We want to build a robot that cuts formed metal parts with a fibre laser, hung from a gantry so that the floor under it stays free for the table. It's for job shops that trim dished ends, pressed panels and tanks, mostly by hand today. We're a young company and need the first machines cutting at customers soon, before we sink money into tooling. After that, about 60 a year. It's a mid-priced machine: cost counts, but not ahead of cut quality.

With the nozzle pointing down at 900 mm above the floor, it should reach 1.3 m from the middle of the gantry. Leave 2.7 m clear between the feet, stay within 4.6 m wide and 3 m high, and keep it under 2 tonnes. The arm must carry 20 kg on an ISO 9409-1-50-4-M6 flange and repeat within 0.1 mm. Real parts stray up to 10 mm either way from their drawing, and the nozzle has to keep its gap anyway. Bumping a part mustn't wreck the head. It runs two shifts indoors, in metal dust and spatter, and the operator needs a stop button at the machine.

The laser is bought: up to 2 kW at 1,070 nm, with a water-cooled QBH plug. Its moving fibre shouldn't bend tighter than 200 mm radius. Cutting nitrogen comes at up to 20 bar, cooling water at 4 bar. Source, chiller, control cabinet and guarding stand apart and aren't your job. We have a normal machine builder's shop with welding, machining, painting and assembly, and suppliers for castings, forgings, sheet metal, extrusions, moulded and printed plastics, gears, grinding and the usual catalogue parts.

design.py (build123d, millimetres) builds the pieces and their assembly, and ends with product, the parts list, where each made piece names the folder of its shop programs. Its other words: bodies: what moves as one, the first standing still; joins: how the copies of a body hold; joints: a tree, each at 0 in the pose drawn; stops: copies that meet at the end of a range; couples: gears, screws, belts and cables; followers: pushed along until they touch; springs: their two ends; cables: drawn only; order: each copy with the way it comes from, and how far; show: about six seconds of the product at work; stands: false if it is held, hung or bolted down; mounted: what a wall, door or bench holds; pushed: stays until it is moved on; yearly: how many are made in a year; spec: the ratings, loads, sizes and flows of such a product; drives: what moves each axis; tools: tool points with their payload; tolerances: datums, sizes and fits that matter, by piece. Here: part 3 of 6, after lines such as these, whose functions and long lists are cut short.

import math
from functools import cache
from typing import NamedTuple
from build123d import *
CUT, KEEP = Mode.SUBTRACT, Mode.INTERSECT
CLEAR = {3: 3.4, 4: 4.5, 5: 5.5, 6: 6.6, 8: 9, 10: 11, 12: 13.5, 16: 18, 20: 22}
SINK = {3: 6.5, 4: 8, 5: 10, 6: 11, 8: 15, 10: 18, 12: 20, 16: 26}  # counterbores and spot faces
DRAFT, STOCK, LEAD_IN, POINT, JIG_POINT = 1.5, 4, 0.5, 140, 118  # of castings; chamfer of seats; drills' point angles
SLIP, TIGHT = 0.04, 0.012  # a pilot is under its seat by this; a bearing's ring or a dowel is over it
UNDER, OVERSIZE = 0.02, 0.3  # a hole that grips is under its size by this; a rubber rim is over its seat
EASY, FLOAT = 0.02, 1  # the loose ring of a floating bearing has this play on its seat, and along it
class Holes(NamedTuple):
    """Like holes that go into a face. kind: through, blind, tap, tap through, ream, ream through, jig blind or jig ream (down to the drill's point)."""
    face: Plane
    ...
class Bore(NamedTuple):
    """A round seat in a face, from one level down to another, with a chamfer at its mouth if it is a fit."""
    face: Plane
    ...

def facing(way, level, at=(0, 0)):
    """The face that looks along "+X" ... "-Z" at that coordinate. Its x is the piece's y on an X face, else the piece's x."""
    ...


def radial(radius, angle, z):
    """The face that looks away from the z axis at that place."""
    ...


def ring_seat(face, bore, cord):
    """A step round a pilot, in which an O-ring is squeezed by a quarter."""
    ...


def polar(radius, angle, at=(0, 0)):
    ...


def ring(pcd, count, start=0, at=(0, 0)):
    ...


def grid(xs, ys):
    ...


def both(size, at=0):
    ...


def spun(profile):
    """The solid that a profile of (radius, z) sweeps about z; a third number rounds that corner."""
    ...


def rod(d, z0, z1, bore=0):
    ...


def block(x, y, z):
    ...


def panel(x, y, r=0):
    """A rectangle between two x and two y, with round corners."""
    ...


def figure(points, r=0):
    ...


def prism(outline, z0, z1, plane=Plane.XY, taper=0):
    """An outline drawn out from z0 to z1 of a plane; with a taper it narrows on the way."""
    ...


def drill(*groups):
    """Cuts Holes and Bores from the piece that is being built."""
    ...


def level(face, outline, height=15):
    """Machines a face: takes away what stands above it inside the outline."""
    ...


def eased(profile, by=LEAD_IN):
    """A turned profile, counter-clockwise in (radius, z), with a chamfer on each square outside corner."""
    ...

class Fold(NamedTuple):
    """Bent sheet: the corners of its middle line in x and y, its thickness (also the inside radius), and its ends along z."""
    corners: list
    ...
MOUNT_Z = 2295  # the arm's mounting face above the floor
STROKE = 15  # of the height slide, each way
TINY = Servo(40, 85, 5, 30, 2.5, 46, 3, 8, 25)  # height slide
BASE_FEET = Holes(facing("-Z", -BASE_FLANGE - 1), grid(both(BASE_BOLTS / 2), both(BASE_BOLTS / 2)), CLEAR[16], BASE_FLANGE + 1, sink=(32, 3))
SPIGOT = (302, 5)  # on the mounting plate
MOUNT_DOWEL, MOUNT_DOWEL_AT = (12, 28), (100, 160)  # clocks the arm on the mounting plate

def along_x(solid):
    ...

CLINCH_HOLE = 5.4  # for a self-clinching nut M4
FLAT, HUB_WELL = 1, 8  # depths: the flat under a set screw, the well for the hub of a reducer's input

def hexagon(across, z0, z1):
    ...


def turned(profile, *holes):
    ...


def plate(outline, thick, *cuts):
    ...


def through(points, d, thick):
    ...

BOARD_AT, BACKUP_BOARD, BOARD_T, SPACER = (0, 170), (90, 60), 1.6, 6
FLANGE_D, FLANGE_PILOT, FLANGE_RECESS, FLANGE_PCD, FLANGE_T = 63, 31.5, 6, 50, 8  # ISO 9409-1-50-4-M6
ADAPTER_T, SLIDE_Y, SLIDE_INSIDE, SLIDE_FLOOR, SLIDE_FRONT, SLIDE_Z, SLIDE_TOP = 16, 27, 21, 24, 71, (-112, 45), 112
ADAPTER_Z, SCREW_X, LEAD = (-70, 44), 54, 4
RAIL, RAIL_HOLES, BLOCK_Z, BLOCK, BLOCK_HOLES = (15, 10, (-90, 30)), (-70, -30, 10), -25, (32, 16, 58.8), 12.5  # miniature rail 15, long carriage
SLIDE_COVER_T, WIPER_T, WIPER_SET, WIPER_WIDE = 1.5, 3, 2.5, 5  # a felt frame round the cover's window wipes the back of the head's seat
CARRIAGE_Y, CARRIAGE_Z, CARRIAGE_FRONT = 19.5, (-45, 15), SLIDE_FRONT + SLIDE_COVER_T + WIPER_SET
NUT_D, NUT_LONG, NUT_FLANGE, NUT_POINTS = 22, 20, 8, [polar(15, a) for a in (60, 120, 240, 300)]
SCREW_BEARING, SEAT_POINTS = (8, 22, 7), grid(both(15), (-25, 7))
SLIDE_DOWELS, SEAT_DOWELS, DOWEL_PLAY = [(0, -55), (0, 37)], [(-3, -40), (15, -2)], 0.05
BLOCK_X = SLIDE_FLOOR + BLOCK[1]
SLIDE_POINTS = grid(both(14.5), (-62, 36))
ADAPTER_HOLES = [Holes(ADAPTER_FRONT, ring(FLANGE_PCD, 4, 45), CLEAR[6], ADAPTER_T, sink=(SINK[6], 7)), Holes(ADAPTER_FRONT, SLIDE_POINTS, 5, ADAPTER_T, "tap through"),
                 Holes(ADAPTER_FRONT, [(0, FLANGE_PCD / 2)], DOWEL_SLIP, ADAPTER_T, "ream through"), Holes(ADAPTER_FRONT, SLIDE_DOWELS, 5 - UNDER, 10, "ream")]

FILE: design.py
SLIDE_BED, SLIDE_FACE = facing("+X", SLIDE_FLOOR), facing("+X", SLIDE_FRONT)
MOTOR_BLOCK_POINTS = grid(both(20), (55, 100))
# The ball nut meets a buffer under the motor block, and the carriage one on a post. A switch sees the guide block 2 short of the upper one
END_WALL, SLIDE_BUFFER, BUFFER_SUNK = 6, (14, 24, 8), 1  # bore, diameter and length
STOP_POST_Z = SLIDE_Z[0] + END_WALL, CARRIAGE_Z[0] - STROKE - SLIDE_BUFFER[2]
STOP_POST_PROFILE = eased([(0, STOP_POST_Z[0]), (SLIDE_BUFFER[1] / 2, STOP_POST_Z[0]), (SLIDE_BUFFER[1] / 2, STOP_POST_Z[1]), (SLIDE_BUFFER[0] / 2, STOP_POST_Z[1]),
                           (SLIDE_BUFFER[0] / 2, STOP_POST_Z[1] + 3), (0, STOP_POST_Z[1] + 3)])
STOP_POST_TAP = Holes(facing("-Z", STOP_POST_Z[0]), [(0, 0)], 6, 13, "tap")
STOP_POST_HOLE = Holes(facing("-Z", SLIDE_Z[0], (SCREW_X, 0)), [(0, 0)], CLEAR[6], END_WALL)
BLOCK_STEEL, HOME_THREAD, HOME_LONG, HOME_GAP, HOME_NUT = 43.4, (5, 0.5), 26, 0.8, (7, 2.5)
HOME_HOLE = Holes(facing("+Y", SLIDE_Y, (SLIDE_FLOOR + 10, BLOCK_Z + BLOCK_STEEL / 2 + STROKE - 2)), [(0, 0)], 5.2, SLIDE_Y - SLIDE_INSIDE)
SLIDE_THICK = SLIDE_FLOOR - ADAPTER_T
SLIDE_HOLES = [Holes(SLIDE_BED, SLIDE_POINTS, CLEAR[5], SLIDE_THICK, sink=(SINK[5], 3.5)), Holes(SLIDE_BED, [(0, z) for z in RAIL_HOLES], 3, SLIDE_THICK, "tap through"),
               Holes(SLIDE_BED, MOTOR_BLOCK_POINTS, CLEAR[4], SLIDE_THICK),
               Holes(SLIDE_BED, SLIDE_DOWELS, 5 + DOWEL_PLAY, SLIDE_THICK, "ream through"), Holes(SLIDE_FACE, grid(both(24), (-102, -75, 41)), 3, 7, "tap")]
HOSE_STUD = Holes(SLIDE_BED, [(17, 110)], 6, SLIDE_THICK, "tap through")  # the hose's clamp passes over the wrist's cover
BACK_TOP, CLAMP_OUT, CLAMP_TILT = 118, 30, 30
MOTOR_BLOCK_X = (SLIDE_FLOOR, CARRIAGE_FRONT - 1)
BLOCK_TOP, BLOCK_UNDER = facing("+Z", SLIDE_TOP, (SCREW_X, 0)), facing("-Z", SLIDE_Z[1], (SCREW_X, 0))
# The screw's two angular contact bearings touch each other. A ring locks their outer rings on a lip, and a nut their inner rings on the screw
LOWER_RACE, LIP_BORE, RING_THREAD, RING_HIGH, RING_NOSE = SLIDE_Z[1] + 4, 16, (24, 1), 6, 2
UPPER_RACE, RACES_TOP = LOWER_RACE + SCREW_BEARING[2], LOWER_RACE + 2 * SCREW_BEARING[2]
RING_DEPTH = SLIDE_TOP - RACES_TOP
SEAT_DEPTH = RING_DEPTH - RING_HIGH - 2
MOTOR_BLOCK_TOP = [Bore(BLOCK_TOP, TINY.pilot, SEAT_DEPTH, fit=True), Bore(BLOCK_TOP, RING_THREAD[0] - RING_THREAD[1], RING_DEPTH, SEAT_DEPTH),
                   Bore(BLOCK_TOP, SCREW_BEARING[1] + EASY, SLIDE_TOP - LOWER_RACE, RING_DEPTH),
                   Bore(BLOCK_TOP, LIP_BORE, SLIDE_TOP - SLIDE_Z[1], SLIDE_TOP - LOWER_RACE), Holes(BLOCK_TOP, TINY.points(), 3, 8, "tap")]
RING_TAPPED, BUFFER_SEAT = Bore(BLOCK_TOP, RING_THREAD[0], RING_DEPTH - RING_NOSE, SEAT_DEPTH), Bore(BLOCK_UNDER, SLIDE_BUFFER[1] + 0.1, BUFFER_SUNK)
MOTOR_BLOCK_BACK = Holes(facing("-X", SLIDE_FLOOR), [(y, -z) for y, z in MOTOR_BLOCK_POINTS], 4, 10, "tap")
MOTOR_BLOCK_EARTH = Holes(facing("+Y", SLIDE_Y, (33, 78)), [(0, 0)], 4, 7, "tap")
MOTOR_BLOCK_WINDOW = Holes(facing("+X", MOTOR_BLOCK_X[1], (0, 86)), [(0, 0)], 16, 12)  # for the coupling's key
CARRIAGE_FACE, CARRIAGE_TOP = facing("+X", CARRIAGE_FRONT), facing("+Z", CARRIAGE_Z[1], (SCREW_X, 0))
BLOCK_POINTS = grid(both(BLOCK_HOLES), both(BLOCK_HOLES, BLOCK_Z))
CARRIAGE_FRONT_CUTS = [Holes(CARRIAGE_FACE, BLOCK_POINTS, CLEAR[3], CARRIAGE_FRONT - BLOCK_X, sink=(SINK[3], CARRIAGE_FRONT - BLOCK_X - 6)),
                       Holes(CARRIAGE_FACE, SEAT_DOWELS, 4 - UNDER, 7, "ream"), Holes(CARRIAGE_FACE, SEAT_POINTS, 4, 8.5, "tap")]
CARRIAGE_TOP_CUTS = [Bore(CARRIAGE_TOP, NUT_D, NUT_LONG + 0.5, fit=True), Holes(CARRIAGE_TOP, [(0, 0)], 12, CARRIAGE_Z[1] - CARRIAGE_Z[0]),
                     Holes(CARRIAGE_TOP, NUT_POINTS, 3, 9, "tap")]
# The head breaks away in a crash. Magnets draw three vees in its back onto three balls of the seat, which put it back where it was
SEAT_T, SEAT_Z, HEAD_GAP = 9, (-83, 57), 0.5
BALL_D, BALL_SUNK, BALL_POINTS = 8, 5.5, [(-16, 38), (16, 38), (0, -54)]
MAGNET, MAGNET_Z, MAGNET_GAP = (25, 7), (22, -8), 0.05  # they are bonded with the head on its balls, over a foil of this thickness
SWITCH, SWITCH_Z, SWITCH_HOLE, SWITCH_SINK = (22, 10, 5.5), (49, -38), 7, 2.5
SEAT_FACE = facing("+X", CARRIAGE_FRONT + SEAT_T)
SEAT_HOLES = [Holes(SEAT_FACE, SEAT_POINTS, CLEAR[4], SEAT_T, sink=(SINK[4], 4.5)), Holes(SEAT_FACE, SEAT_DOWELS, 4 + DOWEL_PLAY, SEAT_T, "ream through"),
              Holes(SEAT_FACE.offset(-SWITCH[2]), [(SLIDE_Y - SWITCH_HOLE, z) for z in SWITCH_Z], 3, SEAT_T - SWITCH[2], "tap through")]
BALL_SEATS = [Bore(SEAT_FACE, BALL_D + 0.05, BALL_SUNK, at=p) for p in BALL_POINTS]
MAGNET_SEATS = [Bore(SEAT_FACE, MAGNET[0] + 0.1, MAGNET[1] - HEAD_GAP + MAGNET_GAP, at=(0, z)) for z in MAGNET_Z]
SEAT_TETHER = Holes(facing("-Y", -SLIDE_Y, (CARRIAGE_FRONT + SEAT_T / 2, -37)), [(0, 0)], 4, 8, "tap")


def adapter_outline():
    return panel(both(SLIDE_Y), ADAPTER_Z, 6)

def make_adapter():
    pilot = (FLANGE_PILOT - SLIP) / 2
    with BuildPart() as adapter:
        add(prism(adapter_outline(), 0, ADAPTER_T, Plane.YZ))
        add(along_x(spun([(0, -4), (pilot - LEAD_IN, -4), (pilot, LEAD_IN - 4), (pilot, 0), (0, 0)])))
        drill(*ADAPTER_HOLES)
    return adapter.part


def slide_channel():
    return panel(both(SLIDE_INSIDE), (SLIDE_Z[0] + END_WALL, SLIDE_TOP + 20), 8)


def make_slide_body():
    with BuildPart() as body:
        add([block((ADAPTER_T, SLIDE_FRONT), both(SLIDE_Y), SLIDE_Z), block((ADAPTER_T, SLIDE_FLOOR), both(SLIDE_Y), (0, BACK_TOP))])
        level(SLIDE_BED, slide_channel(), 60)
        drill(*SLIDE_HOLES, HOSE_STUD, STOP_POST_HOLE, HOME_HOLE)
    return body.part


def make_stop_post():
    return turned(STOP_POST_PROFILE, STOP_POST_TAP)


def make_home_switch():
    """It senses at z = 0."""
    return spun(eased([(0, 0), (HOME_THREAD[0] / 2, 0), (HOME_THREAD[0] / 2, HOME_LONG), (0, HOME_LONG)], 0.3))


def make_hose_clamp(d):
    """The hose runs along x; the stud points down."""
    with BuildPart() as clamp:
        add([along_x(rod(d + 6, -10, 10, d)), hexagon(10, -CLAMP_OUT, -d / 2 - 1), rod(6, -CLAMP_OUT - 7, -CLAMP_OUT)])
    return clamp.part


def slide_window(more=0):
    return panel(both(CARRIAGE_Y + 1 + more), (CARRIAGE_Z[0] - STROKE - 2 - more, CARRIAGE_Z[1] + STROKE + 2 + more), 1 + more)


def make_slide_wiper():
    return plate(slide_window(WIPER_WIDE) - slide_window(), WIPER_T)


def make_slide_cover():
    with BuildSketch() as outline:
        add(panel(both(SLIDE_Y), (SLIDE_Z[0], SLIDE_Z[1] - 0.5), 1))
        add(slide_window(), mode=CUT)
    return plate(outline.sketch, SLIDE_COVER_T, through(SLIDE_HOLES[-1].points, CLEAR[3], SLIDE_COVER_T))


def make_motor_block():
    with BuildPart() as piece:
        add(block(MOTOR_BLOCK_X, both(SLIDE_Y), (SLIDE_Z[1], SLIDE_TOP)))
        drill(*MOTOR_BLOCK_TOP, RING_TAPPED, BUFFER_SEAT, MOTOR_BLOCK_BACK, MOTOR_BLOCK_WINDOW, MOTOR_BLOCK_EARTH)
    return piece.part


def make_slide_carriage():
    with BuildPart() as carriage:
        add(block((BLOCK_X, CARRIAGE_FRONT), both(CARRIAGE_Y), CARRIAGE_Z))
        drill(*CARRIAGE_FRONT_CUTS, *CARRIAGE_TOP_CUTS)
    return carriage.part


def seat_outline():
    """It covers the window over the whole stroke."""
    return panel(both(SLIDE_Y), SEAT_Z, 3)


def switch_pocket(z):
    return panel((SLIDE_Y - SWITCH[0] - 3, SLIDE_Y + 5), both(SWITCH[1] / 2 + 0.1, z), 3.5)


def make_head_seat():
    with BuildPart() as seat:
        add(prism(seat_outline(), -SEAT_T, 0, SEAT_FACE))
        for z in SWITCH_Z:
            level(SEAT_HOLES[2].face, switch_pocket(z))
        drill(*SEAT_HOLES, *BALL_SEATS, *MAGNET_SEATS, SEAT_TETHER)
    return seat.part


def make_ball():
    with BuildPart() as ball:
        Sphere(BALL_D / 2)
    return ball.part


def make_breakaway_switch():
    """Its screw is the origin; the lead leaves along x, and it senses at the other end."""
    return plate(panel((SWITCH_HOLE - SWITCH[0], SWITCH_HOLE), both(SWITCH[1] / 2), 1), SWITCH[2],
                 Holes(facing("+Z", SWITCH[2]), [(0, 0)], CLEAR[3], SWITCH[2], sink=(SINK[3], SWITCH_SINK)))


def rail_section(play):
    w, waist, h = RAIL[0] / 2 + play, RAIL[0] / 2 - 1.2 + play, RAIL[1]
    half = [(0, -w), (4.5, -w), (5.8, -waist), (6.8, -waist), (8, -w), (h + play, -w)]
    return figure(half + [(x, -y) for x, y in half[::-1]])


def make_rail():
    with BuildPart() as rail:
        add(prism(rail_section(0), *RAIL[2]))
        drill(Holes(facing("+X", RAIL[1]), SLIDE_HOLES[1].points, 3.5, RAIL[1], sink=(6, 4.5)))
    return rail.part


def make_rail_block():
    with BuildPart() as carriage:
        add(block((4, BLOCK[1]), both(BLOCK[0] / 2), both(BLOCK_STEEL / 2, BLOCK_Z)))
        add(block((4, BLOCK[1] - 0.6), both(BLOCK[0] / 2 - 0.5), both(BLOCK[2] / 2, BLOCK_Z)))
        add(prism(rail_section(0.15), *RAIL[2]), mode=CUT)
        drill(Holes(facing("+X", BLOCK[1]), BLOCK_POINTS, 3, 5))
    return carriage.part


SCREW_ENDS, LOCK_NUT_Z, LOCK_NUT = (-28, 84), RACES_TOP + RING_HIGH, (13, 4)
JOURNAL_END = LOCK_NUT_Z + LOCK_NUT[1] + 1.5
COUPLING_SCREWS = both(5.5, MOTOR_BLOCK_WINDOW.face.origin.Z)


def make_ball_screw():
    journal = (SCREW_BEARING[0] - UNDER) / 2
    with BuildPart() as screw:
        add(spun(eased([(0, SCREW_ENDS[0]), (5, SCREW_ENDS[0]), (5, LOWER_RACE - 4), (6, LOWER_RACE - 4), (6, LOWER_RACE), (journal, LOWER_RACE),
                        (journal, JOURNAL_END), (3, JOURNAL_END), (3, SCREW_ENDS[1]), (0, SCREW_ENDS[1])], 0.4)))
        add(block((3 - FLAT, 3), both(3), both(3.5, COUPLING_SCREWS[0])), mode=CUT)
    return screw.part


def make_lock_ring():
    r, nose, bore = RING_THREAD[0] / 2, SCREW_BEARING[1] / 2 - 0.2, LIP_BORE / 2 + 0.5
    with BuildPart() as lock:
        add(spun([(bore, 0), (nose, 0), (nose, RING_NOSE + 0.5), (r, RING_NOSE + 0.5), (r, RING_HIGH), (bore, RING_HIGH)]))
        add(block(both(r - 1.2), both(1.5), (RING_HIGH - 1.5, RING_HIGH)), mode=CUT)
    return lock.part


def make_ball_nut():
    with BuildPart() as nut:
        add([rod(NUT_D, -NUT_LONG, 0), rod(38, 0, NUT_FLANGE) & block(both(NUT_D / 2), both(20), (0, NUT_FLANGE))])
        drill(through(NUT_POINTS, CLEAR[3], NUT_FLANGE), Holes(facing("+Z", NUT_FLANGE), [(0, 0)], 10.4, NUT_FLANGE + NUT_LONG))
    return nut.part


def make_coupling():
    low, middle, top = SCREW_ENDS[1] - 9, SCREW_ENDS[1] + 1.5, SCREW_ENDS[1] + 14
    with BuildPart() as coupling:
        add(spun([(3, low), (9.5, low), (9.5, middle - 2), (8, middle - 2), (8, middle + 2), (9.5, middle + 2), (9.5, top), (4, top), (4, middle), (3, middle)]))
        add([Pos(0, 0, z) * along_x(rod(3, 0, 10)) for z in COUPLING_SCREWS], mode=CUT)
    return coupling.part


# ---------------------------------------------------------------- cutting head (origin on the beam's axis, at the flange's height): optics
# The focus lies 1 under the nozzle. The focus ring moves the collimating lens against a spring, and the focus by four times as much: 0.25 a tick.
# Four cone-point screws shift the focusing lens, until the beam is in the middle of the nozzle.
HEAD_SIDE, HEAD_Z, BREAKAWAY_T, BREAKAWAY_TOP = 46, (-62, 78), 8, 56
HEAD_X = CARRIAGE_FRONT + SEAT_T + HEAD_GAP + BREAKAWAY_T + HEAD_SIDE / 2
HEAD_THREAD, CONE_THREAD, NOZZLE_THREAD, FIBRE_THREAD = (32, 1.5), (22, 1), (8, 1), (36, 1)
TUBE_THREAD, FOCUS_THREAD, CELL_THREAD = (36, 1.5), (45, 1), (27, 1)
LENS_D, LENS_Z, CELL, CELL_SHIFT, GLASS = 25, (7, 11.5), (30, 16), 1, (27.9, 4.1)
FOCUS_Z, COLLIMATOR_Z, FOCUS_TRAVEL = -9, 123, 2  # the far ends of the two lens cells
FOCUS_RING_D, FOCUS_TICKS, FOCUS_PIN, PIN_AT = 50, 16, (3, 10), 3.5
LENS_SPRING = {"wire": 1.8, "outer": 29.4, "active_coils": 4, "free_length": 58, "fitted_length": 40}
BEAM_BORE, GLASS_SEAL, CONE_RING = 22, (23, 28, 3), (HEAD_THREAD[0], 2)  # the seal and the O-ring hold the cutting gas
TUBE_TOP, CONE_END, NOZZLE_TIP = 160, -120, -148
DRAWER_Z, DRAWER, DRAWER_BACK = -33, (38, 10), -17
HEAD_TOP, HEAD_UNDER, HEAD_FRONT, HEAD_BACK = facing("+Z", HEAD_Z[1]), facing("-Z", HEAD_Z[0]), facing("+X", HEAD_SIDE / 2), facing("-X", -HEAD_SIDE / 2)
HEAD_TAP_DEPTH, HEAD_CORE_DEPTH = 11, 14
HEAD_BORES = [Bore(HEAD_TOP, CELL[0] + 2 * CELL_SHIFT, HEAD_Z[1] - FOCUS_Z, HEAD_CORE_DEPTH), Bore(HEAD_UNDER, BEAM_BORE, FOCUS_Z - HEAD_Z[0], HEAD_CORE_DEPTH)]
HEAD_ENDS = [(HEAD_TOP, TUBE_THREAD), (HEAD_UNDER, HEAD_THREAD)]
CENTRING_X, CENTRING_Z = 12, -2.5
CENTRING_HOLES = [Holes(facing(way, side * HEAD_SIDE / 2, (0, CENTRING_Z)), [(x, 0) for x in both(CENTRING_X)], 5, 16, "tap") for way, side in (("+Y", 1), ("-Y", -1))]
CONE_SEAT = ring_seat(HEAD_UNDER, *CONE_RING)
HEAD_EARTH = Holes(facing("-Y", -HEAD_SIDE / 2, (16, 25)), [(0, 0)], 4, 7, "tap")
BREAKAWAY_POINTS = grid(both(17), (-15, 22))
AMP_Y, AMP_Z, AMP_DEEP, AMP_ROOM = 21, (-14, 70), 20, (both(17.5), (-3, 59))
SENSOR_BOARD, SENSOR_AT, SENSOR_SPACER, SENSOR_PLUGS = (32, 58), 28, 3, (22, -24)
SENSOR_POINTS, AMP_POINTS, DRAWER_POINTS = [(-11.5, -24.5), (11.5, 24.5)], grid(both(15), (-8.5, 64.5)), [(-15, DRAWER_Z + 9), (15, DRAWER_Z - 9)]
HEAD_FRONT_HOLES = [Holes(HEAD_FRONT, AMP_POINTS, 3, 7, "tap"), Holes(HEAD_FRONT, [(y, z + SENSOR_AT) for y, z in SENSOR_POINTS], 3, 7, "tap"),
                    Holes(HEAD_FRONT, DRAWER_POINTS, 3, 7, "tap")]
HEAD_BACK_HOLES = Holes(HEAD_BACK, [(y, -z) for y, z in BREAKAWAY_POINTS], 4, 8, "tap")
WATER_AT, GAS_Z = (-18.5, -44), -43
WATER_PORTS = [Holes(facing(way, side * HEAD_SIDE / 2, WATER_AT), [(0, 0)], 5, 6, "tap") for way, side in (("+Y", 1), ("-Y", -1))]
WATER_WAY = Holes(WATER_PORTS[0].face, [(0, 0)], 4.2, HEAD_SIDE)
GAS_PORT = Holes(facing("+Y", HEAD_SIDE / 2, (0, GAS_Z)), [(0, 0)], 5, (HEAD_SIDE - BEAM_BORE) / 2 + 2, "tap through")  # it opens fully into the beam's bore
BREAKAWAY_HOLES = Holes(facing("+Z", BREAKAWAY_T), [(y, -z) for y, z in BREAKAWAY_POINTS], CLEAR[4], BREAKAWAY_T, sink=(SINK[4], 4.5))
BREAKAWAY_TETHER = Holes(facing("-X", -HEAD_SIDE / 2, (55, BREAKAWAY_T / 2)), [(0, 0)], 4, 8, "tap")
VEE_DEPTH, VEE_LONG = BALL_D / 2 * (1 + math.sqrt(2)) - BALL_SUNK - HEAD_GAP, 5
VEES = [[polar(along, math.degrees(math.atan2(sum(MAGNET_Z) / 2 - z, y)), (y, -z)) for along in both(VEE_LONG / 2)] for y, z in BALL_POINTS]  # they point at the magnets
AMP_SCREWS = Holes(facing("+X", AMP_DEEP), AMP_POINTS, CLEAR[3], AMP_DEEP, sink=(SINK[3], 5))
AMP_WAYS = [Holes(facing("+Z", AMP_Z[1], (12, 0)), [(0, 0)], 7, AMP_Z[1] - AMP_ROOM[1][1]),
            Holes(facing("+Y", AMP_Y, (12, SENSOR_AT + SENSOR_PLUGS[1] + 1)), [(0, 0)], 5, AMP_Y - AMP_ROOM[0][1])]  # the nozzle's lead passes beside the drawer
PROBE_POINTS = [(-8, 3), (-4, -19)]
AMP_PROBES = Holes(facing("+X", AMP_DEEP, (0, SENSOR_AT)), PROBE_POINTS, 4, 2.5, "tap through")  # two screws close the holes over the board's test points
DRAWER_FACE = facing("+X", HEAD_SIDE / 2 + 4)
DRAWER_UNDER, GLASS_Z, SLOT_LEAD = facing("-Z", DRAWER_Z - DRAWER[1] / 2 + 0.1), DRAWER_Z - DRAWER[1] / 2 + GLASS_SEAL[2], 0.8
GLASS_SEAT = Bore(DRAWER_UNDER, GLASS_SEAL[1], GLASS_SEAL[2] + GLASS[1] - 0.1)  # the glass lies sunk under a ledge; only its seal slides on the slot's floor
DRAWER_SEAT = [GLASS_SEAT, Bore(DRAWER_UNDER, BEAM_BORE, DRAWER[1] - 0.2, GLASS_SEAT.depth)]
DRAWER_KNOB = Holes(DRAWER_FACE, [(0, DRAWER_Z)], 4, 7, "tap")
DRAWER_HOLES = Holes(DRAWER_FACE, DRAWER_POINTS, CLEAR[3], 4)


def relieved(thread, shoulder, end):
    """A male thread's outline from its end to its shoulder, with a relief there."""
    r, way, pitch = thread[0] / 2, math.copysign(1, end - shoulder), thread[1]
    return [(r - 0.8 * pitch, end), (r, end - way * 0.8 * pitch), (r, shoulder + way * 2 * pitch), (r - 0.8 * pitch, shoulder + way * 2 * pitch),
            (r - 0.8 * pitch, shoulder)]


TUBE_SPIGOT, CONE_SPIGOT, FIBRE_END, CONE_NECK = HEAD_Z[1] - 9, HEAD_Z[0] + 9, TUBE_TOP + 9, CONE_END + 9
UPPER_GLASS = FIBRE_END - GLASS[1] - 0.1
TUBE_COLLAR, TUBE_NECK, TUBE_D, PIN_Z = 101, 114, 40, COLLIMATOR_Z - PIN_AT
NECK_R, CELL_R, CELL_ROOM = (TUBE_D - 2 * SLIP) / 2, (CELL[0] - SLIP) / 2, COLLIMATOR_Z + FOCUS_TRAVEL + 1
COLLIMATOR_PROFILE = [(CELL[0] / 2 + LEAD_IN, TUBE_SPIGOT), *relieved(TUBE_THREAD, HEAD_Z[1], TUBE_SPIGOT), (23, HEAD_Z[1]), (24, HEAD_Z[1] + 1), (24, TUBE_COLLAR),
                      *relieved(FOCUS_THREAD, TUBE_COLLAR, TUBE_NECK)[::-1], (NECK_R, TUBE_NECK), (NECK_R, TUBE_TOP - LEAD_IN), (NECK_R - LEAD_IN, TUBE_TOP),
                      *relieved(FIBRE_THREAD, TUBE_TOP, FIBRE_END)[::-1], (GLASS[0] / 2 + 0.1, FIBRE_END), (GLASS[0] / 2 + 0.1, UPPER_GLASS),
                      (BEAM_BORE / 2, UPPER_GLASS), (BEAM_BORE / 2, CELL_ROOM), (CELL[0] / 2, CELL_ROOM), (CELL[0] / 2, TUBE_SPIGOT + LEAD_IN)]
TUBE_INDEX = Holes(facing("+X", 24, (0, TUBE_COLLAR - 2)), [(0, 0)], 1.5, 0.5, "blind")  # the ticks are read against it
FOCUS_RING_Z, FOCUS_LIP, FOCUS_TAPPED = (TUBE_COLLAR + FOCUS_TRAVEL, TUBE_TOP - FOCUS_TRAVEL), PIN_Z + FOCUS_PIN[0] / 2, TUBE_NECK + FOCUS_TRAVEL + 1
FOCUS_CORE = (FOCUS_THREAD[0] - FOCUS_THREAD[1]) / 2
FOCUS_RING_PROFILE = eased([(FOCUS_THREAD[0] / 2, FOCUS_RING_Z[0]), (FOCUS_RING_D / 2, FOCUS_RING_Z[0]), (FOCUS_RING_D / 2, FOCUS_RING_Z[1]), (TUBE_D / 2, FOCUS_RING_Z[1]),
                            (TUBE_D / 2, FOCUS_LIP), (FOCUS_CORE, FOCUS_LIP), (FOCUS_CORE, FOCUS_TAPPED), (FOCUS_THREAD[0] / 2, FOCUS_TAPPED)], 0.3)
FOCUS_LOCK = Holes(facing("+Y", FOCUS_RING_D / 2, (0, 145)), [(0, 0)], 4, 6, "tap through")
TICKS, TICK_DEPTH = list(zip(*[ring(d, FOCUS_TICKS) for d in both(2, FOCUS_RING_D)])), 0.7
CELL_CORE, CELL_TAPPED = (CELL_THREAD[0] - CELL_THREAD[1]) / 2, LENS_Z[1] - 0.5
LENS_CELL_PROFILE = [(BEAM_BORE / 2, 0), (CELL_R - LEAD_IN, 0), (CELL_R, LEAD_IN), (CELL_R, CELL[1]), (CELL_THREAD[0] / 2, CELL[1]), (CELL_THREAD[0] / 2, CELL_TAPPED),
                     (CELL_CORE, CELL_TAPPED), (CELL_CORE, LENS_Z[0] + 1.5), (LENS_D / 2 + 0.05, LENS_Z[0] + 1.5), (LENS_D / 2 + 0.05, LENS_Z[0]), (BEAM_BORE / 2, LENS_Z[0])]
CELL_PINS = [Holes(facing(way, side * CELL[0] / 2, (0, PIN_AT)), [(0, 0)], FOCUS_PIN[0] - UNDER, 4.5, "ream through") for way, side in (("+Y", 1), ("-Y", -1))]
SPACER_Z, SPACER_R = (FOCUS_Z + CELL[1], COLLIMATOR_Z - CELL[1] - LENS_SPRING["fitted_length"]), CELL[0] / 2 + CELL_SHIFT - 0.1
LENS_SPACER_PROFILE = eased([(12.5, SPACER_Z[0]), (SPACER_R, SPACER_Z[0]), (SPACER_R, SPACER_Z[1]), (12.5, SPACER_Z[1])], 0.3)
CERAMIC_PILOT = (14, 4)  # centres the nozzle
CONE_PROFILE = [(CERAMIC_PILOT[0] / 2, CONE_END), *relieved(CONE_THREAD, CONE_NECK, CONE_END), (13, CONE_NECK), (20, HEAD_Z[0] - 10), (20, HEAD_Z[0]),
                *relieved(HEAD_THREAD, HEAD_Z[0], CONE_SPIGOT)[::-1], (10, CONE_SPIGOT), (10, CONE_SPIGOT - 32), (6, CONE_SPIGOT - 32),
                (6, CONE_END + CERAMIC_PILOT[1]), (CERAMIC_PILOT[0] / 2, CONE_END + CERAMIC_PILOT[1])]
CERAMIC_END, RING_NUT_Z = CONE_END - 13, (CONE_END - 7, CONE_END + 5)
RING_NUT_PROFILE = [(8.2, RING_NUT_Z[0]), (11.5, RING_NUT_Z[0]), (13, RING_NUT_Z[0] + 2), (13, RING_NUT_Z[1]), (CONE_THREAD[0] / 2, RING_NUT_Z[1]),
                    (CONE_THREAD[0] / 2, CONE_END - 1.5),
                    (10.5, CONE_END - 1.5), (10.5, CONE_END - 5), (8.2, CONE_END - 5)]
NOZZLE_PROFILE = [(0.75, NOZZLE_TIP), (2, NOZZLE_TIP), (7, CERAMIC_END - 4), (7, CERAMIC_END), *relieved(NOZZLE_THREAD, CERAMIC_END, CERAMIC_END + 6)[::-1],
                  (2, CERAMIC_END + 6), (2, NOZZLE_TIP + 5), (0.75, NOZZLE_TIP + 4.55)]


def drawer_outline(play=0):
    with BuildSketch() as outline:
        with Locations((0, DRAWER_Z)):
            SlotOverall(DRAWER[0] - 2 * play, DRAWER[1] - 2 * play)
    return outline.sketch


def head_outline():
    return panel(both(HEAD_SIDE / 2), both(HEAD_SIDE / 2))


def make_head_body():
    with BuildPart() as body:
        add(prism(head_outline(), *HEAD_Z))
        add(prism(drawer_outline(), DRAWER_BACK, HEAD_SIDE / 2, Plane.YZ), mode=CUT)
        chamfer(body.faces().sort_by(Axis.X)[-1].inner_wires()[0].edges(), SLOT_LEAD)
        for face, (d, pitch) in HEAD_ENDS:
            drill(Bore(face, d, HEAD_TAP_DEPTH), Bore(face, d - pitch, HEAD_CORE_DEPTH))
        drill(CONE_SEAT, *HEAD_BORES, *HEAD_FRONT_HOLES, HEAD_BACK_HOLES, *CENTRING_HOLES, WATER_WAY, *WATER_PORTS, GAS_PORT, HEAD_EARTH)
    return body.part


def drawer_front():
    return panel(both(20), both(13, DRAWER_Z), 4)


def make_glass_drawer():
    with BuildPart() as drawer:
        add(prism(drawer_outline(0.1), DRAWER_BACK + 0.5, HEAD_SIDE / 2, Plane.YZ))
        add(prism(drawer_front(), HEAD_SIDE / 2, HEAD_SIDE / 2 + 4, Plane.YZ))
        drill(*DRAWER_SEAT, DRAWER_HOLES, DRAWER_KNOB)
    return drawer.part


def make_glass_seal():
    """Two lips that a spring and the gas spread; it is snug in the drawer, and keeps the glass there. z = 0 is its middle."""
    inner, heel, half = GLASS_SEAL[0] / 2, GLASS_SEAL[1] / 2 + 0.03, GLASS_SEAL[2] / 2
    lip = [(heel, half - 0.2), (inner + 0.6, half + 0.2), (inner, half - 0.2), (inner, half - 0.6), (heel - 0.8, half - 0.8)]
    return spun(lip + [(r, -z) for r, z in lip[::-1]])


def make_drawer_knob():
    return spun([(0, -6), (2, -6), (2, 0), (3.5, 0), (2.5, 4), (5, 6), (5, 10, 1.5), (0, 10)])


def amplifier_outline():
    return panel(both(AMP_Y), AMP_Z, 4)


def make_amplifier_box():
    with BuildPart() as box:
        add(prism(amplifier_outline(), 0, AMP_DEEP, Plane.YZ))
        add(prism(panel(*AMP_ROOM, 3.5), 0, AMP_DEEP - 2.5, Plane.YZ), mode=CUT)
        drill(AMP_SCREWS, *AMP_WAYS, AMP_PROBES)
    return box.part


def make_sensor_board():
    return plate(panel(both(SENSOR_BOARD[0] / 2), both(SENSOR_BOARD[1] / 2)), BOARD_T, through(SENSOR_POINTS, 3.2, BOARD_T))


def vee(face, ends, depth):
    """Cuts a groove of 90 degrees between two points of a face, with round ends."""
    (x0, y0), (x1, y1) = ends
    with BuildSketch(mode=Mode.PRIVATE) as mouth:
        SlotCenterToCenter(math.dist(*ends), 2 * depth)
    groove = prism(mouth.sketch, 0, depth - 0.1, taper=45)
    with Locations(face.location * Pos((x0 + x1) / 2, (y0 + y1) / 2) * Rot(0, 0, math.degrees(math.atan2(y1 - y0, x1 - x0)))):
        add(groove, rotation=(180, 0, 0), mode=CUT)


def make_breakaway_plate():
    with BuildPart() as piece:
        add(prism(panel(both(HEAD_SIDE / 2), (-BREAKAWAY_TOP, -HEAD_Z[0]), 3), 0, BREAKAWAY_T))
        for ends in VEES:
            vee(BREAKAWAY_HOLES.face, ends, VEE_DEPTH)
        drill(BREAKAWAY_HOLES, BREAKAWAY_TETHER)
    return piece.part


def pin_slot():
    with BuildSketch() as outline:
        with Locations((0, PIN_Z)):
            SlotOverall(2 * FOCUS_TRAVEL + FOCUS_PIN[0] + SLIP, FOCUS_PIN[0] + 0.1, rotation=90)
    return outline.sketch


def make_collimator_tube():
    with BuildPart() as tube:
        add(spun(COLLIMATOR_PROFILE))
        add(prism(pin_slot(), *both(TUBE_D), Plane.XZ), mode=CUT)
        drill(TUBE_INDEX)
    return tube.part


def make_focus_ring():
    with BuildPart() as sleeve:
        add(spun(FOCUS_RING_PROFILE))
        for ends in TICKS:
            vee(facing("-Z", FOCUS_RING_Z[0]), ends, TICK_DEPTH)
        drill(FOCUS_LOCK)
    return sleeve.part


def make_lens_cell():
    return turned(LENS_CELL_PROFILE, *CELL_PINS)


def make_retaining_ring():
    with BuildPart() as retainer:
        add(rod(CELL_THREAD[0], LENS_Z[1], LENS_Z[1] + 3, BEAM_BORE + 0.5))
        add(block(both(CELL_CORE - 0.4), both(0.6), (LENS_Z[1] + 2, LENS_Z[1] + 3)), mode=CUT)
    return retainer.part


def make_lens_spring():
    return rod(LENS_SPRING["outer"], 0, LENS_SPRING["fitted_length"], LENS_SPRING["outer"] - 2 * LENS_SPRING["wire"])


def make_lens_spacer():
    return spun(LENS_SPACER_PROFILE)


def make_nozzle_cone():
    return spun(CONE_PROFILE)


def make_ring_nut():
    return spun(RING_NUT_PROFILE)


def make_nozzle():
    return spun(NOZZLE_PROFILE)


def make_lens(crown):
    """In its cell: plane on the ledge, convex where the beam is parallel."""
    z = LENS_Z
    with BuildPart() as lens:
        with BuildSketch(Plane.XZ):
            with BuildLine():
                Polyline((0, z[0]), (LENS_D / 2, z[0]), (LENS_D / 2, z[1]), (10.5, z[1]))
                TangentArc((0, z[1] + crown), (10.5, z[1]), tangent=(1, 0))
                Line((0, z[1] + crown), (0, z[0]))
            make_face()
        revolve(axis=Axis.Z)
    return lens.part


def make_ceramic_ring():
    r, pilot, top = NOZZLE_THREAD[0] / 2, (CERAMIC_PILOT[0] - SLIP) / 2, CONE_END + CERAMIC_PILOT[1] - 0.5
    return spun([(r, CERAMIC_END), (8, CERAMIC_END), (8, CONE_END - 5), (10, CONE_END - 5), (10, CONE_END), (pilot, CONE_END), (pilot, top - LEAD_IN),
                 (pilot - LEAD_IN, top), (r, top)])


# QBH: the plug's nose lies on a ledge of the receptacle, 58 in, and the fibre ends just inside the nose, at the collimating lens's focus
FIBRE_FOCUS, QBH_NOSE, QBH_D, QBH_DEEP, QBH_GRIP, QBH_NECK = 188, 8, 16, 58, 52, 30
QBH_SEAT, SOCKET_STEP = FIBRE_FOCUS - QBH_NOSE, TUBE_TOP + 34
QBH_MOUTH = QBH_SEAT + QBH_DEEP
FIBRE_TOP = QBH_MOUTH + QBH_GRIP
BAYONET_Z, BAYONET_PIN, BAYONET_DEEP, BAYONET_TURN = QBH_MOUTH - 20, 3, 1.5, 60  # two pins in two angled grooves
# The cooling water goes round the fibre in the plug, between two push-in ports in its back, and from there on to the head
JACKET_D, JACKET_CORE, JACKET_Z = 30, 22, (QBH_MOUTH + 8, QBH_MOUTH + 30)
QBH_IN, QBH_OUT = ring((JACKET_D + JACKET_CORE) / 2, 2, 40)
QBH_PORTS = Holes(facing("+Z", FIBRE_TOP), [QBH_IN, QBH_OUT], 3, FIBRE_TOP - JACKET_Z[1], sink=(6, 16))


def make_fibre_socket():
    r, neck, bore = FIBRE_THREAD[0] / 2, QBH_NECK / 2, QBH_D / 2
    with BuildPart() as socket:
        add(spun([(r, TUBE_TOP), (21, TUBE_TOP), (22, TUBE_TOP + 4), (22, SOCKET_STEP - 6), (20, SOCKET_STEP), (neck, SOCKET_STEP), (neck, QBH_MOUTH),
                  (bore + 1, QBH_MOUTH), (bore, QBH_MOUTH - 2), (bore, QBH_SEAT), (bore - 2, QBH_SEAT), (bore - 2, FIBRE_END), (r, FIBRE_END)]))
        add([radial(bore, angle, BAYONET_Z).location * rod(BAYONET_PIN, 0.2 - BAYONET_DEEP, 1) for angle in (0, 180)])
    return socket.part


def make_bayonet_ring():
    """It locks the bayonet and closes the interlock; its detent and contacts are left out."""
    return spun(eased([(QBH_NECK / 2, SOCKET_STEP), (20, SOCKET_STEP), (20, QBH_MOUTH), (QBH_NECK / 2, QBH_MOUTH)], 1))


def make_fibre_plug():
    r, wide = (QBH_D - UNDER) / 2, BAYONET_PIN + 0.2
    low = BAYONET_Z - BAYONET_PIN / 2
    with BuildPart() as body:
        add(spun([(0, FIBRE_FOCUS), (5, FIBRE_FOCUS), (5, QBH_SEAT), (r - LEAD_IN, QBH_SEAT), (r, QBH_SEAT + LEAD_IN), (r, QBH_MOUTH + 1), (18, QBH_MOUTH + 1),
                  (20, QBH_MOUTH + 5), (20, FIBRE_TOP), (0, FIBRE_TOP)]))
        with BuildSketch(Plane.XZ.rotated((0, 0, -15))) as section:
            add(panel((r - BAYONET_DEEP, r + 1), (low, low + wide)))
        groove = revolve(axis=Axis.Z, revolution_arc=BAYONET_TURN + 30, mode=Mode.PRIVATE)
        entry = Rot(0, 0, BAYONET_TURN) * block((r - BAYONET_DEEP, r + 1), both(wide / 2), (QBH_SEAT, low + 1))
        add([Rot(0, 0, angle) * cut for angle in (0, 180) for cut in (groove, entry)], mode=CUT)
        add(rod(JACKET_D, *JACKET_Z, JACKET_CORE), mode=CUT)
        drill(QBH_PORTS)
    return body.part


TUBE_HIGH = 13


def make_push_in_elbow():
    """M5 for a 6 mm tube, which comes in along x."""
    tube = Pos(0, 0, TUBE_HIGH)
    with BuildPart() as elbow:
        add([rod(5, -4, 0), hexagon(8, 0, 4), rod(9, 4, TUBE_HIGH + 4), tube * along_x(rod(12.8, 0, 21))])
        add([rod(2.5, -4, TUBE_HIGH), tube * along_x(rod(2.5, 0, 5)), tube * along_x(rod(6, 4, 21))], mode=CUT)
    return elbow.part


COLUMN_X, CORE, CORE_WALL, FOOT, PLATE_T = 1790, 350, 10, 580, 25
BEAM, BEAM_WALL, MOUNT_T, MOUNT_SIDE, END_T = 300, 12, 30, 400, 10
BEAM_Z = MOUNT_Z + MOUNT_T
JOINT_T = PLATE_T - 2  # cap and pad are faced and drilled after welding
BEAM_TOP, BEAM_END, CAP_Z = BEAM_Z + BEAM, COLUMN_X + CORE / 2 - END_T, BEAM_Z - 2 * JOINT_T
SKIN, RAIL_SIDE, DEPTH, RETURN = 2, 35, 220, 165  # cladding: sheet, the tube that it screws to, half its depth, where white meets blue
CARRIER_T, PANEL_HOLE = 4, 5.5  # the wall of rails and hangers; the holes for the cladding's M4 screws
EDGE_BREAK = 0.3  # on the cut edges of cladding and foot plates that a hand can meet
CLAD = CORE / 2 + RAIL_SIDE + SKIN
KNEE_Z, KNEE_OUT, FASCIA_Z, CORNER_TOP, SEAM_X, FASCIA_END = 2002, 210, 2215, 2680, 475, 1597
RAIL_Z, CORNER_RAIL_Z, RAIL_Y = (200, 1470, 1975), (2100, 2480), (140, 192)
GUSSET, GUSSET_T, RIB = (112, 150), 12, (48, 200)
ANCHOR_POINTS, LEVEL_POINTS = grid(both(255), both(255)), grid(both(95), both(255))
JOINT_POINTS = grid((-150, -50, 50, 150), both(CORE / 2 + 20))  # clear of the column's 7 mm fillet
HANGER_X = sorted(side * x for x in (SEAM_X - 40, SEAM_X + 102, FASCIA_END - 100) for side in (-1, 1))
HANGER, FASCIA_SCREW_Y = (60, 104, 126), 88  # wide, half across its legs, half across its feet
BOOM_Z, BOOM_D, BOOM_WALL, BOOM_END, BOOM_FLANGE = 2415, 40, 3, -752, 120
BOOM_POINTS = grid(both(42), both(42))
ANCHOR_HOLES, PAD_HOLES = through(ANCHOR_POINTS, 24, PLATE_T), through(JOINT_POINTS, CLEAR[20], JOINT_T)
FOOT_TAPS = Holes(facing("+Z", PLATE_T), LEVEL_POINTS, 16, PLATE_T, "tap through")
CAP_TAPS = Holes(facing("+Z", JOINT_T), JOINT_POINTS, 20, JOINT_T, "tap through")
JOINT_TOOLING = through(grid(both(110), both(90)), 8, JOINT_T)  # for the fixture, with its screws sunk under the faced side
CAP_SINKS, PAD_SINKS = (Holes(face, JOINT_TOOLING.points, 14, 5, "jig blind") for face in (CAP_TAPS.face, facing("-Z", 0)))
MOUNT_TAPS = Holes(facing("-Z", 0), BASE_FEET.points, 16, MOUNT_T, "tap through")

MOUNT_PILOT, MOUNT_TOOLING = SPIGOT[0] - 0.2, Holes(facing("-Z", -SPIGOT[1]), grid(both(80), both(80)), 8, MOUNT_T + SPIGOT[1])
MOUNT_DOWEL_HOLE = Holes(MOUNT_TAPS.face, [MOUNT_DOWEL_AT[::-1]], MOUNT_DOWEL[0] - UNDER, 17, "jig ream")
# The fibre is laid in from the side with the cladding off, and threaded through nothing: a notch in the foot, clips up the back of the column,
# clamps under the beam and outside the hangers, and a slot that is open to the fascia's edge
RISER_X, RISER_NOTCH, CLIP_Z, CLIP_T, CLIP_EAR = -50, 44, (300, 850, 1400, 1950), 2, 26
COLUMN_TAPS = Holes(facing("+Y", CORE / 2), [(RISER_X - CLIP_EAR, -z) for z in CLIP_Z], 6, CORE_WALL, "tap through")
# The arm's three supply cables go the other way, like it: from a clamp on the base through the rear fascia's notch, and down the right column
BEAM_STUDS = [Holes(facing("-Z", -BEAM / 2, at), [(0, 0)], 6, BEAM_WALL, "tap through") for at in ((-1200, 100), (1000, 120))]
HANGER_STUDS = [Holes(facing(way, side * (HANGER[1] + CARRIER_T / 2), (2270, 0)), [(0, 0)], 6, CARRIER_T, "tap through") for way, side in (("-X", -1), ("+X", 1))]
BEAM_TAPS = [Holes(facing("+Z", BEAM / 2), grid(HANGER_X, both(FASCIA_SCREW_Y)), 4, BEAM_WALL, "tap through"),
             Holes(facing("-Y", -BEAM / 2, (0, BOOM_Z - BEAM_Z - BEAM / 2)), BOOM_POINTS, 10, BEAM_WALL, "tap through")]
RAIL_TAPS = Holes(facing("+X", RAIL_SIDE / 2), [(side * y, 0) for y in RAIL_Y for side in (-1, 1)], 4, CARRIER_T, "tap through")
HANGER_SIDE = [(HANGER[1], FASCIA_Z + SKIN + CARRIER_T / 2), (HANGER[1], BEAM_Z - CARRIER_T / 2), (HANGER[2], BEAM_Z - CARRIER_T / 2)]
HANGER_FOLD = Fold([(-y, z) for y, z in HANGER_SIDE[::-1]] + HANGER_SIDE, CARRIER_T, both(HANGER[0] / 2))
HANGER_TAPS = Holes(facing("-Y", FASCIA_Z + SKIN), [(y, 0) for y in both(FASCIA_SCREW_Y)], 4, CARRIER_T, "tap through")
MID_SKIN = SKIN / 2
COLUMN_FOLD = Fold([(MID_SKIN - CLAD, -RETURN), (MID_SKIN - CLAD, MID_SKIN - DEPTH), (CLAD - MID_SKIN, MID_SKIN - DEPTH), (CLAD - MID_SKIN, -RETURN)], SKIN,
                   (PLATE_T + 1, KNEE_Z - 2))
RAISED_FOLD = Fold([(MID_SKIN, RAIL_Z[1] - 15), (MID_SKIN, RAIL_Z[1] + 15), (22, RAIL_Z[1] + 15), (22, RAIL_Z[2] - 15), (MID_SKIN, RAIL_Z[2] - 15),
                    (MID_SKIN, RAIL_Z[2] + 15)], SKIN, both(RETURN - 2))
CORNER_FOLD = Fold([(CLAD - MID_SKIN, KNEE_Z), (CLAD - MID_SKIN, CORNER_TOP - MID_SKIN), (-CLAD, CORNER_TOP - MID_SKIN)], SKIN, both(DEPTH))
KNEE_LONG, KNEE_FLANGE = math.hypot(KNEE_OUT, FASCIA_Z - KNEE_Z), 24
KNEE_FOLD = Fold([(MID_SKIN - DEPTH, KNEE_FLANGE), (MID_SKIN - DEPTH, MID_SKIN), (DEPTH - MID_SKIN, MID_SKIN), (DEPTH - MID_SKIN, KNEE_FLANGE)], SKIN, (2, KNEE_LONG - 4))
KNEE_ANGLE = math.degrees(math.atan2(FASCIA_Z - KNEE_Z, -KNEE_OUT))
KNEE_SCREWS = [(14, 60), (14, KNEE_LONG - 70)]  # up from the knee, along it
KNEE_HOLES = [Holes(facing(way, side * DEPTH), [(y, side * z) for y, z in KNEE_SCREWS], CLINCH_HOLE, SKIN) for way, side in (("+X", 1), ("-X", -1))]
CORNER_POINTS = [polar(up, KNEE_ANGLE - 90, polar(along, KNEE_ANGLE, (-CLAD, KNEE_Z))) for up, along in KNEE_SCREWS]
NOTCH_X, NOTCH_Z, HOSE_SLOT = 195, (2258, 2270), ((-400, -235), (-190, 20))


def fascia_fold(z):
    return Fold([(-0.5, BEAM_TOP + MID_SKIN), (MID_SKIN - DEPTH, BEAM_TOP + MID_SKIN), (MID_SKIN - DEPTH, FASCIA_Z + MID_SKIN), (-0.5, FASCIA_Z + MID_SKIN)], SKIN, z)


OUTER_FASCIA, MIDDLE_FASCIA = fascia_fold((SEAM_X + 2, FASCIA_END)), fascia_fold(both(SEAM_X - 2))


def square_tube(side, wall, z0, z1):
    with BuildSketch() as section:
        RectangleRounded(side, side, 2 * wall)
        RectangleRounded(side - 2 * wall, side - 2 * wall, wall, mode=CUT)
    return prism(section.sketch, z0, z1)


def worked(blank, *holes, less=()):
    with BuildPart() as piece:
        add(blank)
        if less:
            add(list(less), mode=CUT)
        drill(*holes)
    return piece.part


def cut_edges(blank, way):
    """The edges round that side of a flat or bent sheet which lies furthest along "+X" ... "-Z"."""
    side, rim = [blank.faces().sort_by(Axis((0, 0, 0), facing(way, 0).z_dir))[-1]], []
    for face in side:
        for edge in face.outer_wire().edges():
            beside = next(f for f in blank.faces() if f != face and edge in f.edges())
            if beside.normal_at(edge @ 0.5).get_angle(face.normal_at(edge @ 0.5)) > 45:
                rim.append(edge)
            elif beside not in side:
                side.append(beside)
    return rim


def dressed(blank, *ways):
    """The sheet with the cut edges of these sides broken."""
    with BuildPart() as piece:
        add(blank)
        chamfer([edge for way in ways for edge in cut_edges(piece.part, way)], EDGE_BREAK)
    return piece.part


def foot_blank():
    notch = panel(both(RISER_NOTCH / 2, RISER_X), (CORE / 2, FOOT), 15)
    return plate(panel(both(FOOT / 2), both(FOOT / 2), 8) - notch, PLATE_T, ANCHOR_HOLES, through([(0, 0)], 160, PLATE_T), FOOT_TAPS)


def make_foot_plate():
    return dressed(foot_blank(), "+Z")


def triangle(size, thick, land=6):
    return plate(figure([(0, 0), (size[0], 0), (size[0], land), (land, size[1]), (0, size[1])]), thick)


def make_gusset():
    return triangle(GUSSET, GUSSET_T)


def make_mount_rib():
    return triangle(RIB, GUSSET_T)


def make_column_core():
    return worked(square_tube(CORE, CORE_WALL, PLATE_T, CAP_Z), COLUMN_TAPS)


def make_bundle_clip(d):
    """Its screw is the origin; the bundle runs along y."""
    with BuildSketch() as section:
        add(panel((-8, CLIP_EAR), (0, CLIP_T)))
        with Locations((CLIP_EAR, d / 2 + CLIP_T)):
            Circle(d / 2 + CLIP_T)
            Circle(d / 2, mode=CUT)
    return worked(prism(section.sketch, *both(8), Plane.XZ), through([(0, 0)], CLEAR[6], CLIP_T))


def joint_outline():
    return panel(both(200), both(216), 8)


def make_column_cap():
    return plate(joint_outline(), JOINT_T, CAP_TAPS, JOINT_TOOLING, CAP_SINKS)


def make_beam_pad():
    return plate(joint_outline(), JOINT_T, PAD_HOLES, JOINT_TOOLING, PAD_SINKS)


def make_beam_core():
    return worked(along_x(square_tube(BEAM, BEAM_WALL, -BEAM_END, BEAM_END)), *BEAM_TAPS, *BEAM_STUDS)


def make_beam_end():
    return plate(panel(both(BEAM / 2 - 5), both(BEAM / 2 - 5), 20), END_T, through([(0, -100)], 12, END_T))


# The arm's face, its spigot and its holes are cut once the beam is welded and stress-relieved.
def mount_outline():
    return panel(both(MOUNT_SIDE / 2), both(MOUNT_SIDE / 2), 10)


def make_mounting_plate():
    with BuildPart() as mount:
        add(prism(mount_outline(), 0, MOUNT_T))
        add(spun([(0, -SPIGOT[1]), (MOUNT_PILOT / 2 - LEAD_IN, -SPIGOT[1]), (MOUNT_PILOT / 2, LEAD_IN - SPIGOT[1]), (MOUNT_PILOT / 2, 0), (0, 0)]))
        drill(MOUNT_TAPS, MOUNT_TOOLING, MOUNT_DOWEL_HOLE)
    return mount.part


def make_cladding_rail():
    return worked(Rot(90, 0, 0) * square_tube(RAIL_SIDE, CARRIER_T, *both(DEPTH - 10)), RAIL_TAPS)


def make_fascia_hanger():
    return worked(HANGER_FOLD.solid(), HANGER_TAPS, *HANGER_STUDS)


def gusset_slot():
    return panel(both(GUSSET_T / 2 + 2), (0, PLATE_T + 0.8 * GUSSET[1]))


def column_panel_blank():
    holes = Holes(facing("+X", CLAD), [(-RAIL_Y[1], z) for z in RAIL_Z], PANEL_HOLE, 2 * CLAD)
    return worked(COLUMN_FOLD.solid(), holes, less=[prism(gusset_slot(), RETURN, DEPTH, Plane.XZ)])


def make_column_panel():
    return dressed(column_panel_blank(), "-Y")


def side_panel_blank():
    return plate(panel(both(RETURN - 0.5), COLUMN_FOLD.z), SKIN, through(grid(both(RAIL_Y[0]), RAIL_Z), PANEL_HOLE, SKIN))


def make_side_panel():
    return dressed(side_panel_blank(), "+Z")


def slotted_panel_blank():
    return worked(side_panel_blank(), less=[prism(gusset_slot(), 0, SKIN)])


def make_slotted_panel():
    return dressed(slotted_panel_blank(), "+Z")


def raised_panel_blank():
    return worked(RAISED_FOLD.solid(), Holes(facing("+X", SKIN), grid(RAIL_Z[1:], both(RAIL_Y[0])), PANEL_HOLE, SKIN))


def make_raised_panel():
    return dressed(raised_panel_blank(), "+X", "-X")


def corner_face_blank():
    corners = [(CLAD, KNEE_Z), (CLAD, CORNER_TOP), (-CLAD, CORNER_TOP), (-CLAD - KNEE_OUT, FASCIA_Z), (-CLAD, KNEE_Z)]
    return plate(figure(corners), SKIN, through(CORNER_POINTS, CLEAR[4] + 0.5, SKIN))


def make_corner_face():
    return dressed(corner_face_blank(), "+Z", "-Z")  # it serves front and rear


def corner_wrap_blank():
    return worked(CORNER_FOLD.solid(), Holes(facing("+X", CLAD), grid(CORNER_RAIL_Z, both(RAIL_Y[0])), PANEL_HOLE, SKIN))


def make_corner_wrap():
    return dressed(corner_wrap_blank(), "+X")


def knee_blank():
    end = KNEE_FOLD.z[1]
    under_fascia = figure([(2 * SKIN, end), (KNEE_FLANGE, end - KNEE_FLANGE), (KNEE_FLANGE, end)])
    return worked(KNEE_FOLD.solid(), *KNEE_HOLES, less=[prism(under_fascia, -DEPTH, DEPTH, Plane.YZ)])


def make_knee_plate():
    return dressed(knee_blank(), "-Y")


def fascia(fold, less=(), mirrored=False):
    """x is the portal's y, y its height, and z runs along the beam."""
    holes = Holes(facing("+Y", BEAM_TOP + SKIN), [(-FASCIA_SCREW_Y, -x) for x in HANGER_X if fold.z[0] < x < fold.z[1]], PANEL_HOLE, BEAM_TOP - FASCIA_Z + SKIN)
    return worked(fold.solid(), holes, less=less)


def make_outer_fascia():
    return dressed(fascia(OUTER_FASCIA), "-X")


def slot_outline(more=0):
    return panel(*[(a - more, b + more) for a, b in HOSE_SLOT], 15 + more)


def make_edge_trim():
    """A strip that is pushed on round the slot."""
    with BuildPart() as trim:
        add([prism(slot_outline(), 0, SKIN), prism(slot_outline(4), -1.5, 0), prism(slot_outline(4), SKIN, SKIN + 1.5)])
        add(prism(slot_outline(-1.5), -1.5, SKIN + 1.5), mode=CUT)
        split(bisect_by=Plane.XZ.offset(2))
    return trim.part


def front_fascia_blank():
    return fascia(MIDDLE_FASCIA, [block((-DEPTH, 0), (FASCIA_Z, NOTCH_Z[0]), both(NOTCH_X)),
                                  prism(slot_outline(), FASCIA_Z, FASCIA_Z + SKIN, Plane((0, 0, 0), (0, 0, 1), (0, 1, 0))),
                                  Pos(-DEPTH, BOOM_Z) * along_x(rod(BOOM_D + 4, 0, SKIN))])


def make_front_fascia():
    return dressed(front_fascia_blank(), "-X")


def rear_fascia_blank():
    return fascia(MIDDLE_FASCIA, [block((-DEPTH, 0), (FASCIA_Z, NOTCH_Z[1]), both(NOTCH_X))])


def make_rear_fascia():
    return dressed(rear_fascia_blank(), "-X")


# boom and balancer (z along the boom from the beam's face)
BOOM_LONG, PLUG_T, EYE = -BOOM_END - BEAM / 2, 16, (14, 4, 18)  # DIN 580 M8: ring radius, wire radius, centre above the collar
PLUG_R = BOOM_D / 2 - BOOM_WALL - 0.1
BOOM_PLUG_PROFILE = [(4, 4 - PLUG_T), (PLUG_R - LEAD_IN, 4 - PLUG_T), (PLUG_R, 4 - PLUG_T + LEAD_IN), (PLUG_R, 0), (BOOM_D / 2, 0), (BOOM_D / 2, 3),
                     (BOOM_D / 2 - 1, 4), (4, 4)]
BALANCER_DROP, BALANCER_R, HOOK = 140, 42, (11, 3)


def make_boom_flange():
    return plate(panel(both(BOOM_FLANGE / 2), both(BOOM_FLANGE / 2), 10), END_T, through(BOOM_POINTS, CLEAR[10], END_T), through([(0, 0)], 12, END_T))


def make_boom():
    return rod(BOOM_D, END_T, BOOM_LONG, BOOM_D - 2 * BOOM_WALL)


def make_boom_plug():
    return spun(BOOM_PLUG_PROFILE)


def make_eye_bolt():
    with BuildPart() as eye:
        add(spun([(0, -13), (4, -13), (4, 0), (10, 0), (10, 3), (6, 6), (0, 6)]))
        with Locations((0, 0, EYE[2])):
            Torus(*EYE[:2], rotation=(0, 90, 0))
    return eye.part


def make_balancer():
    """The origin is the middle of the eye that it hangs in."""
    hook = -EYE[0] + EYE[1] + HOOK[1] - HOOK[0]
    with BuildPart() as balancer:
        with Locations((0, 0, hook)):
            Torus(*HOOK, rotation=(90, 0, 0))
        add(block((0, 20), both(5), both(EYE[1] + 1.5, hook)), mode=CUT)
        add([rod(5, -66, hook - HOOK[0] + 1), spun([(0, -104), (16, -104), (9, -92), (7, -84), (0, -84)])])
        with Locations((0, 0, -75)):
            Torus(10, 3, rotation=(90, 0, 0))
        add(Pos(0, 0, -BALANCER_DROP) * Rot(90, 0, 0) * spun([(0, -26), (24, -26), (28, -19), (BALANCER_R - 5, -18), (BALANCER_R, -10), (BALANCER_R, 10),
                                                              (BALANCER_R - 5, 18), (28, 19), (24, 26), (0, 26)]))
        add(prism(figure([(-30, -BALANCER_DROP - 20), (-14, -BALANCER_DROP - 68), (14, -BALANCER_DROP - 68), (30, -BALANCER_DROP - 20)], 6), -13, 13, Plane.XZ))
    return balancer.part
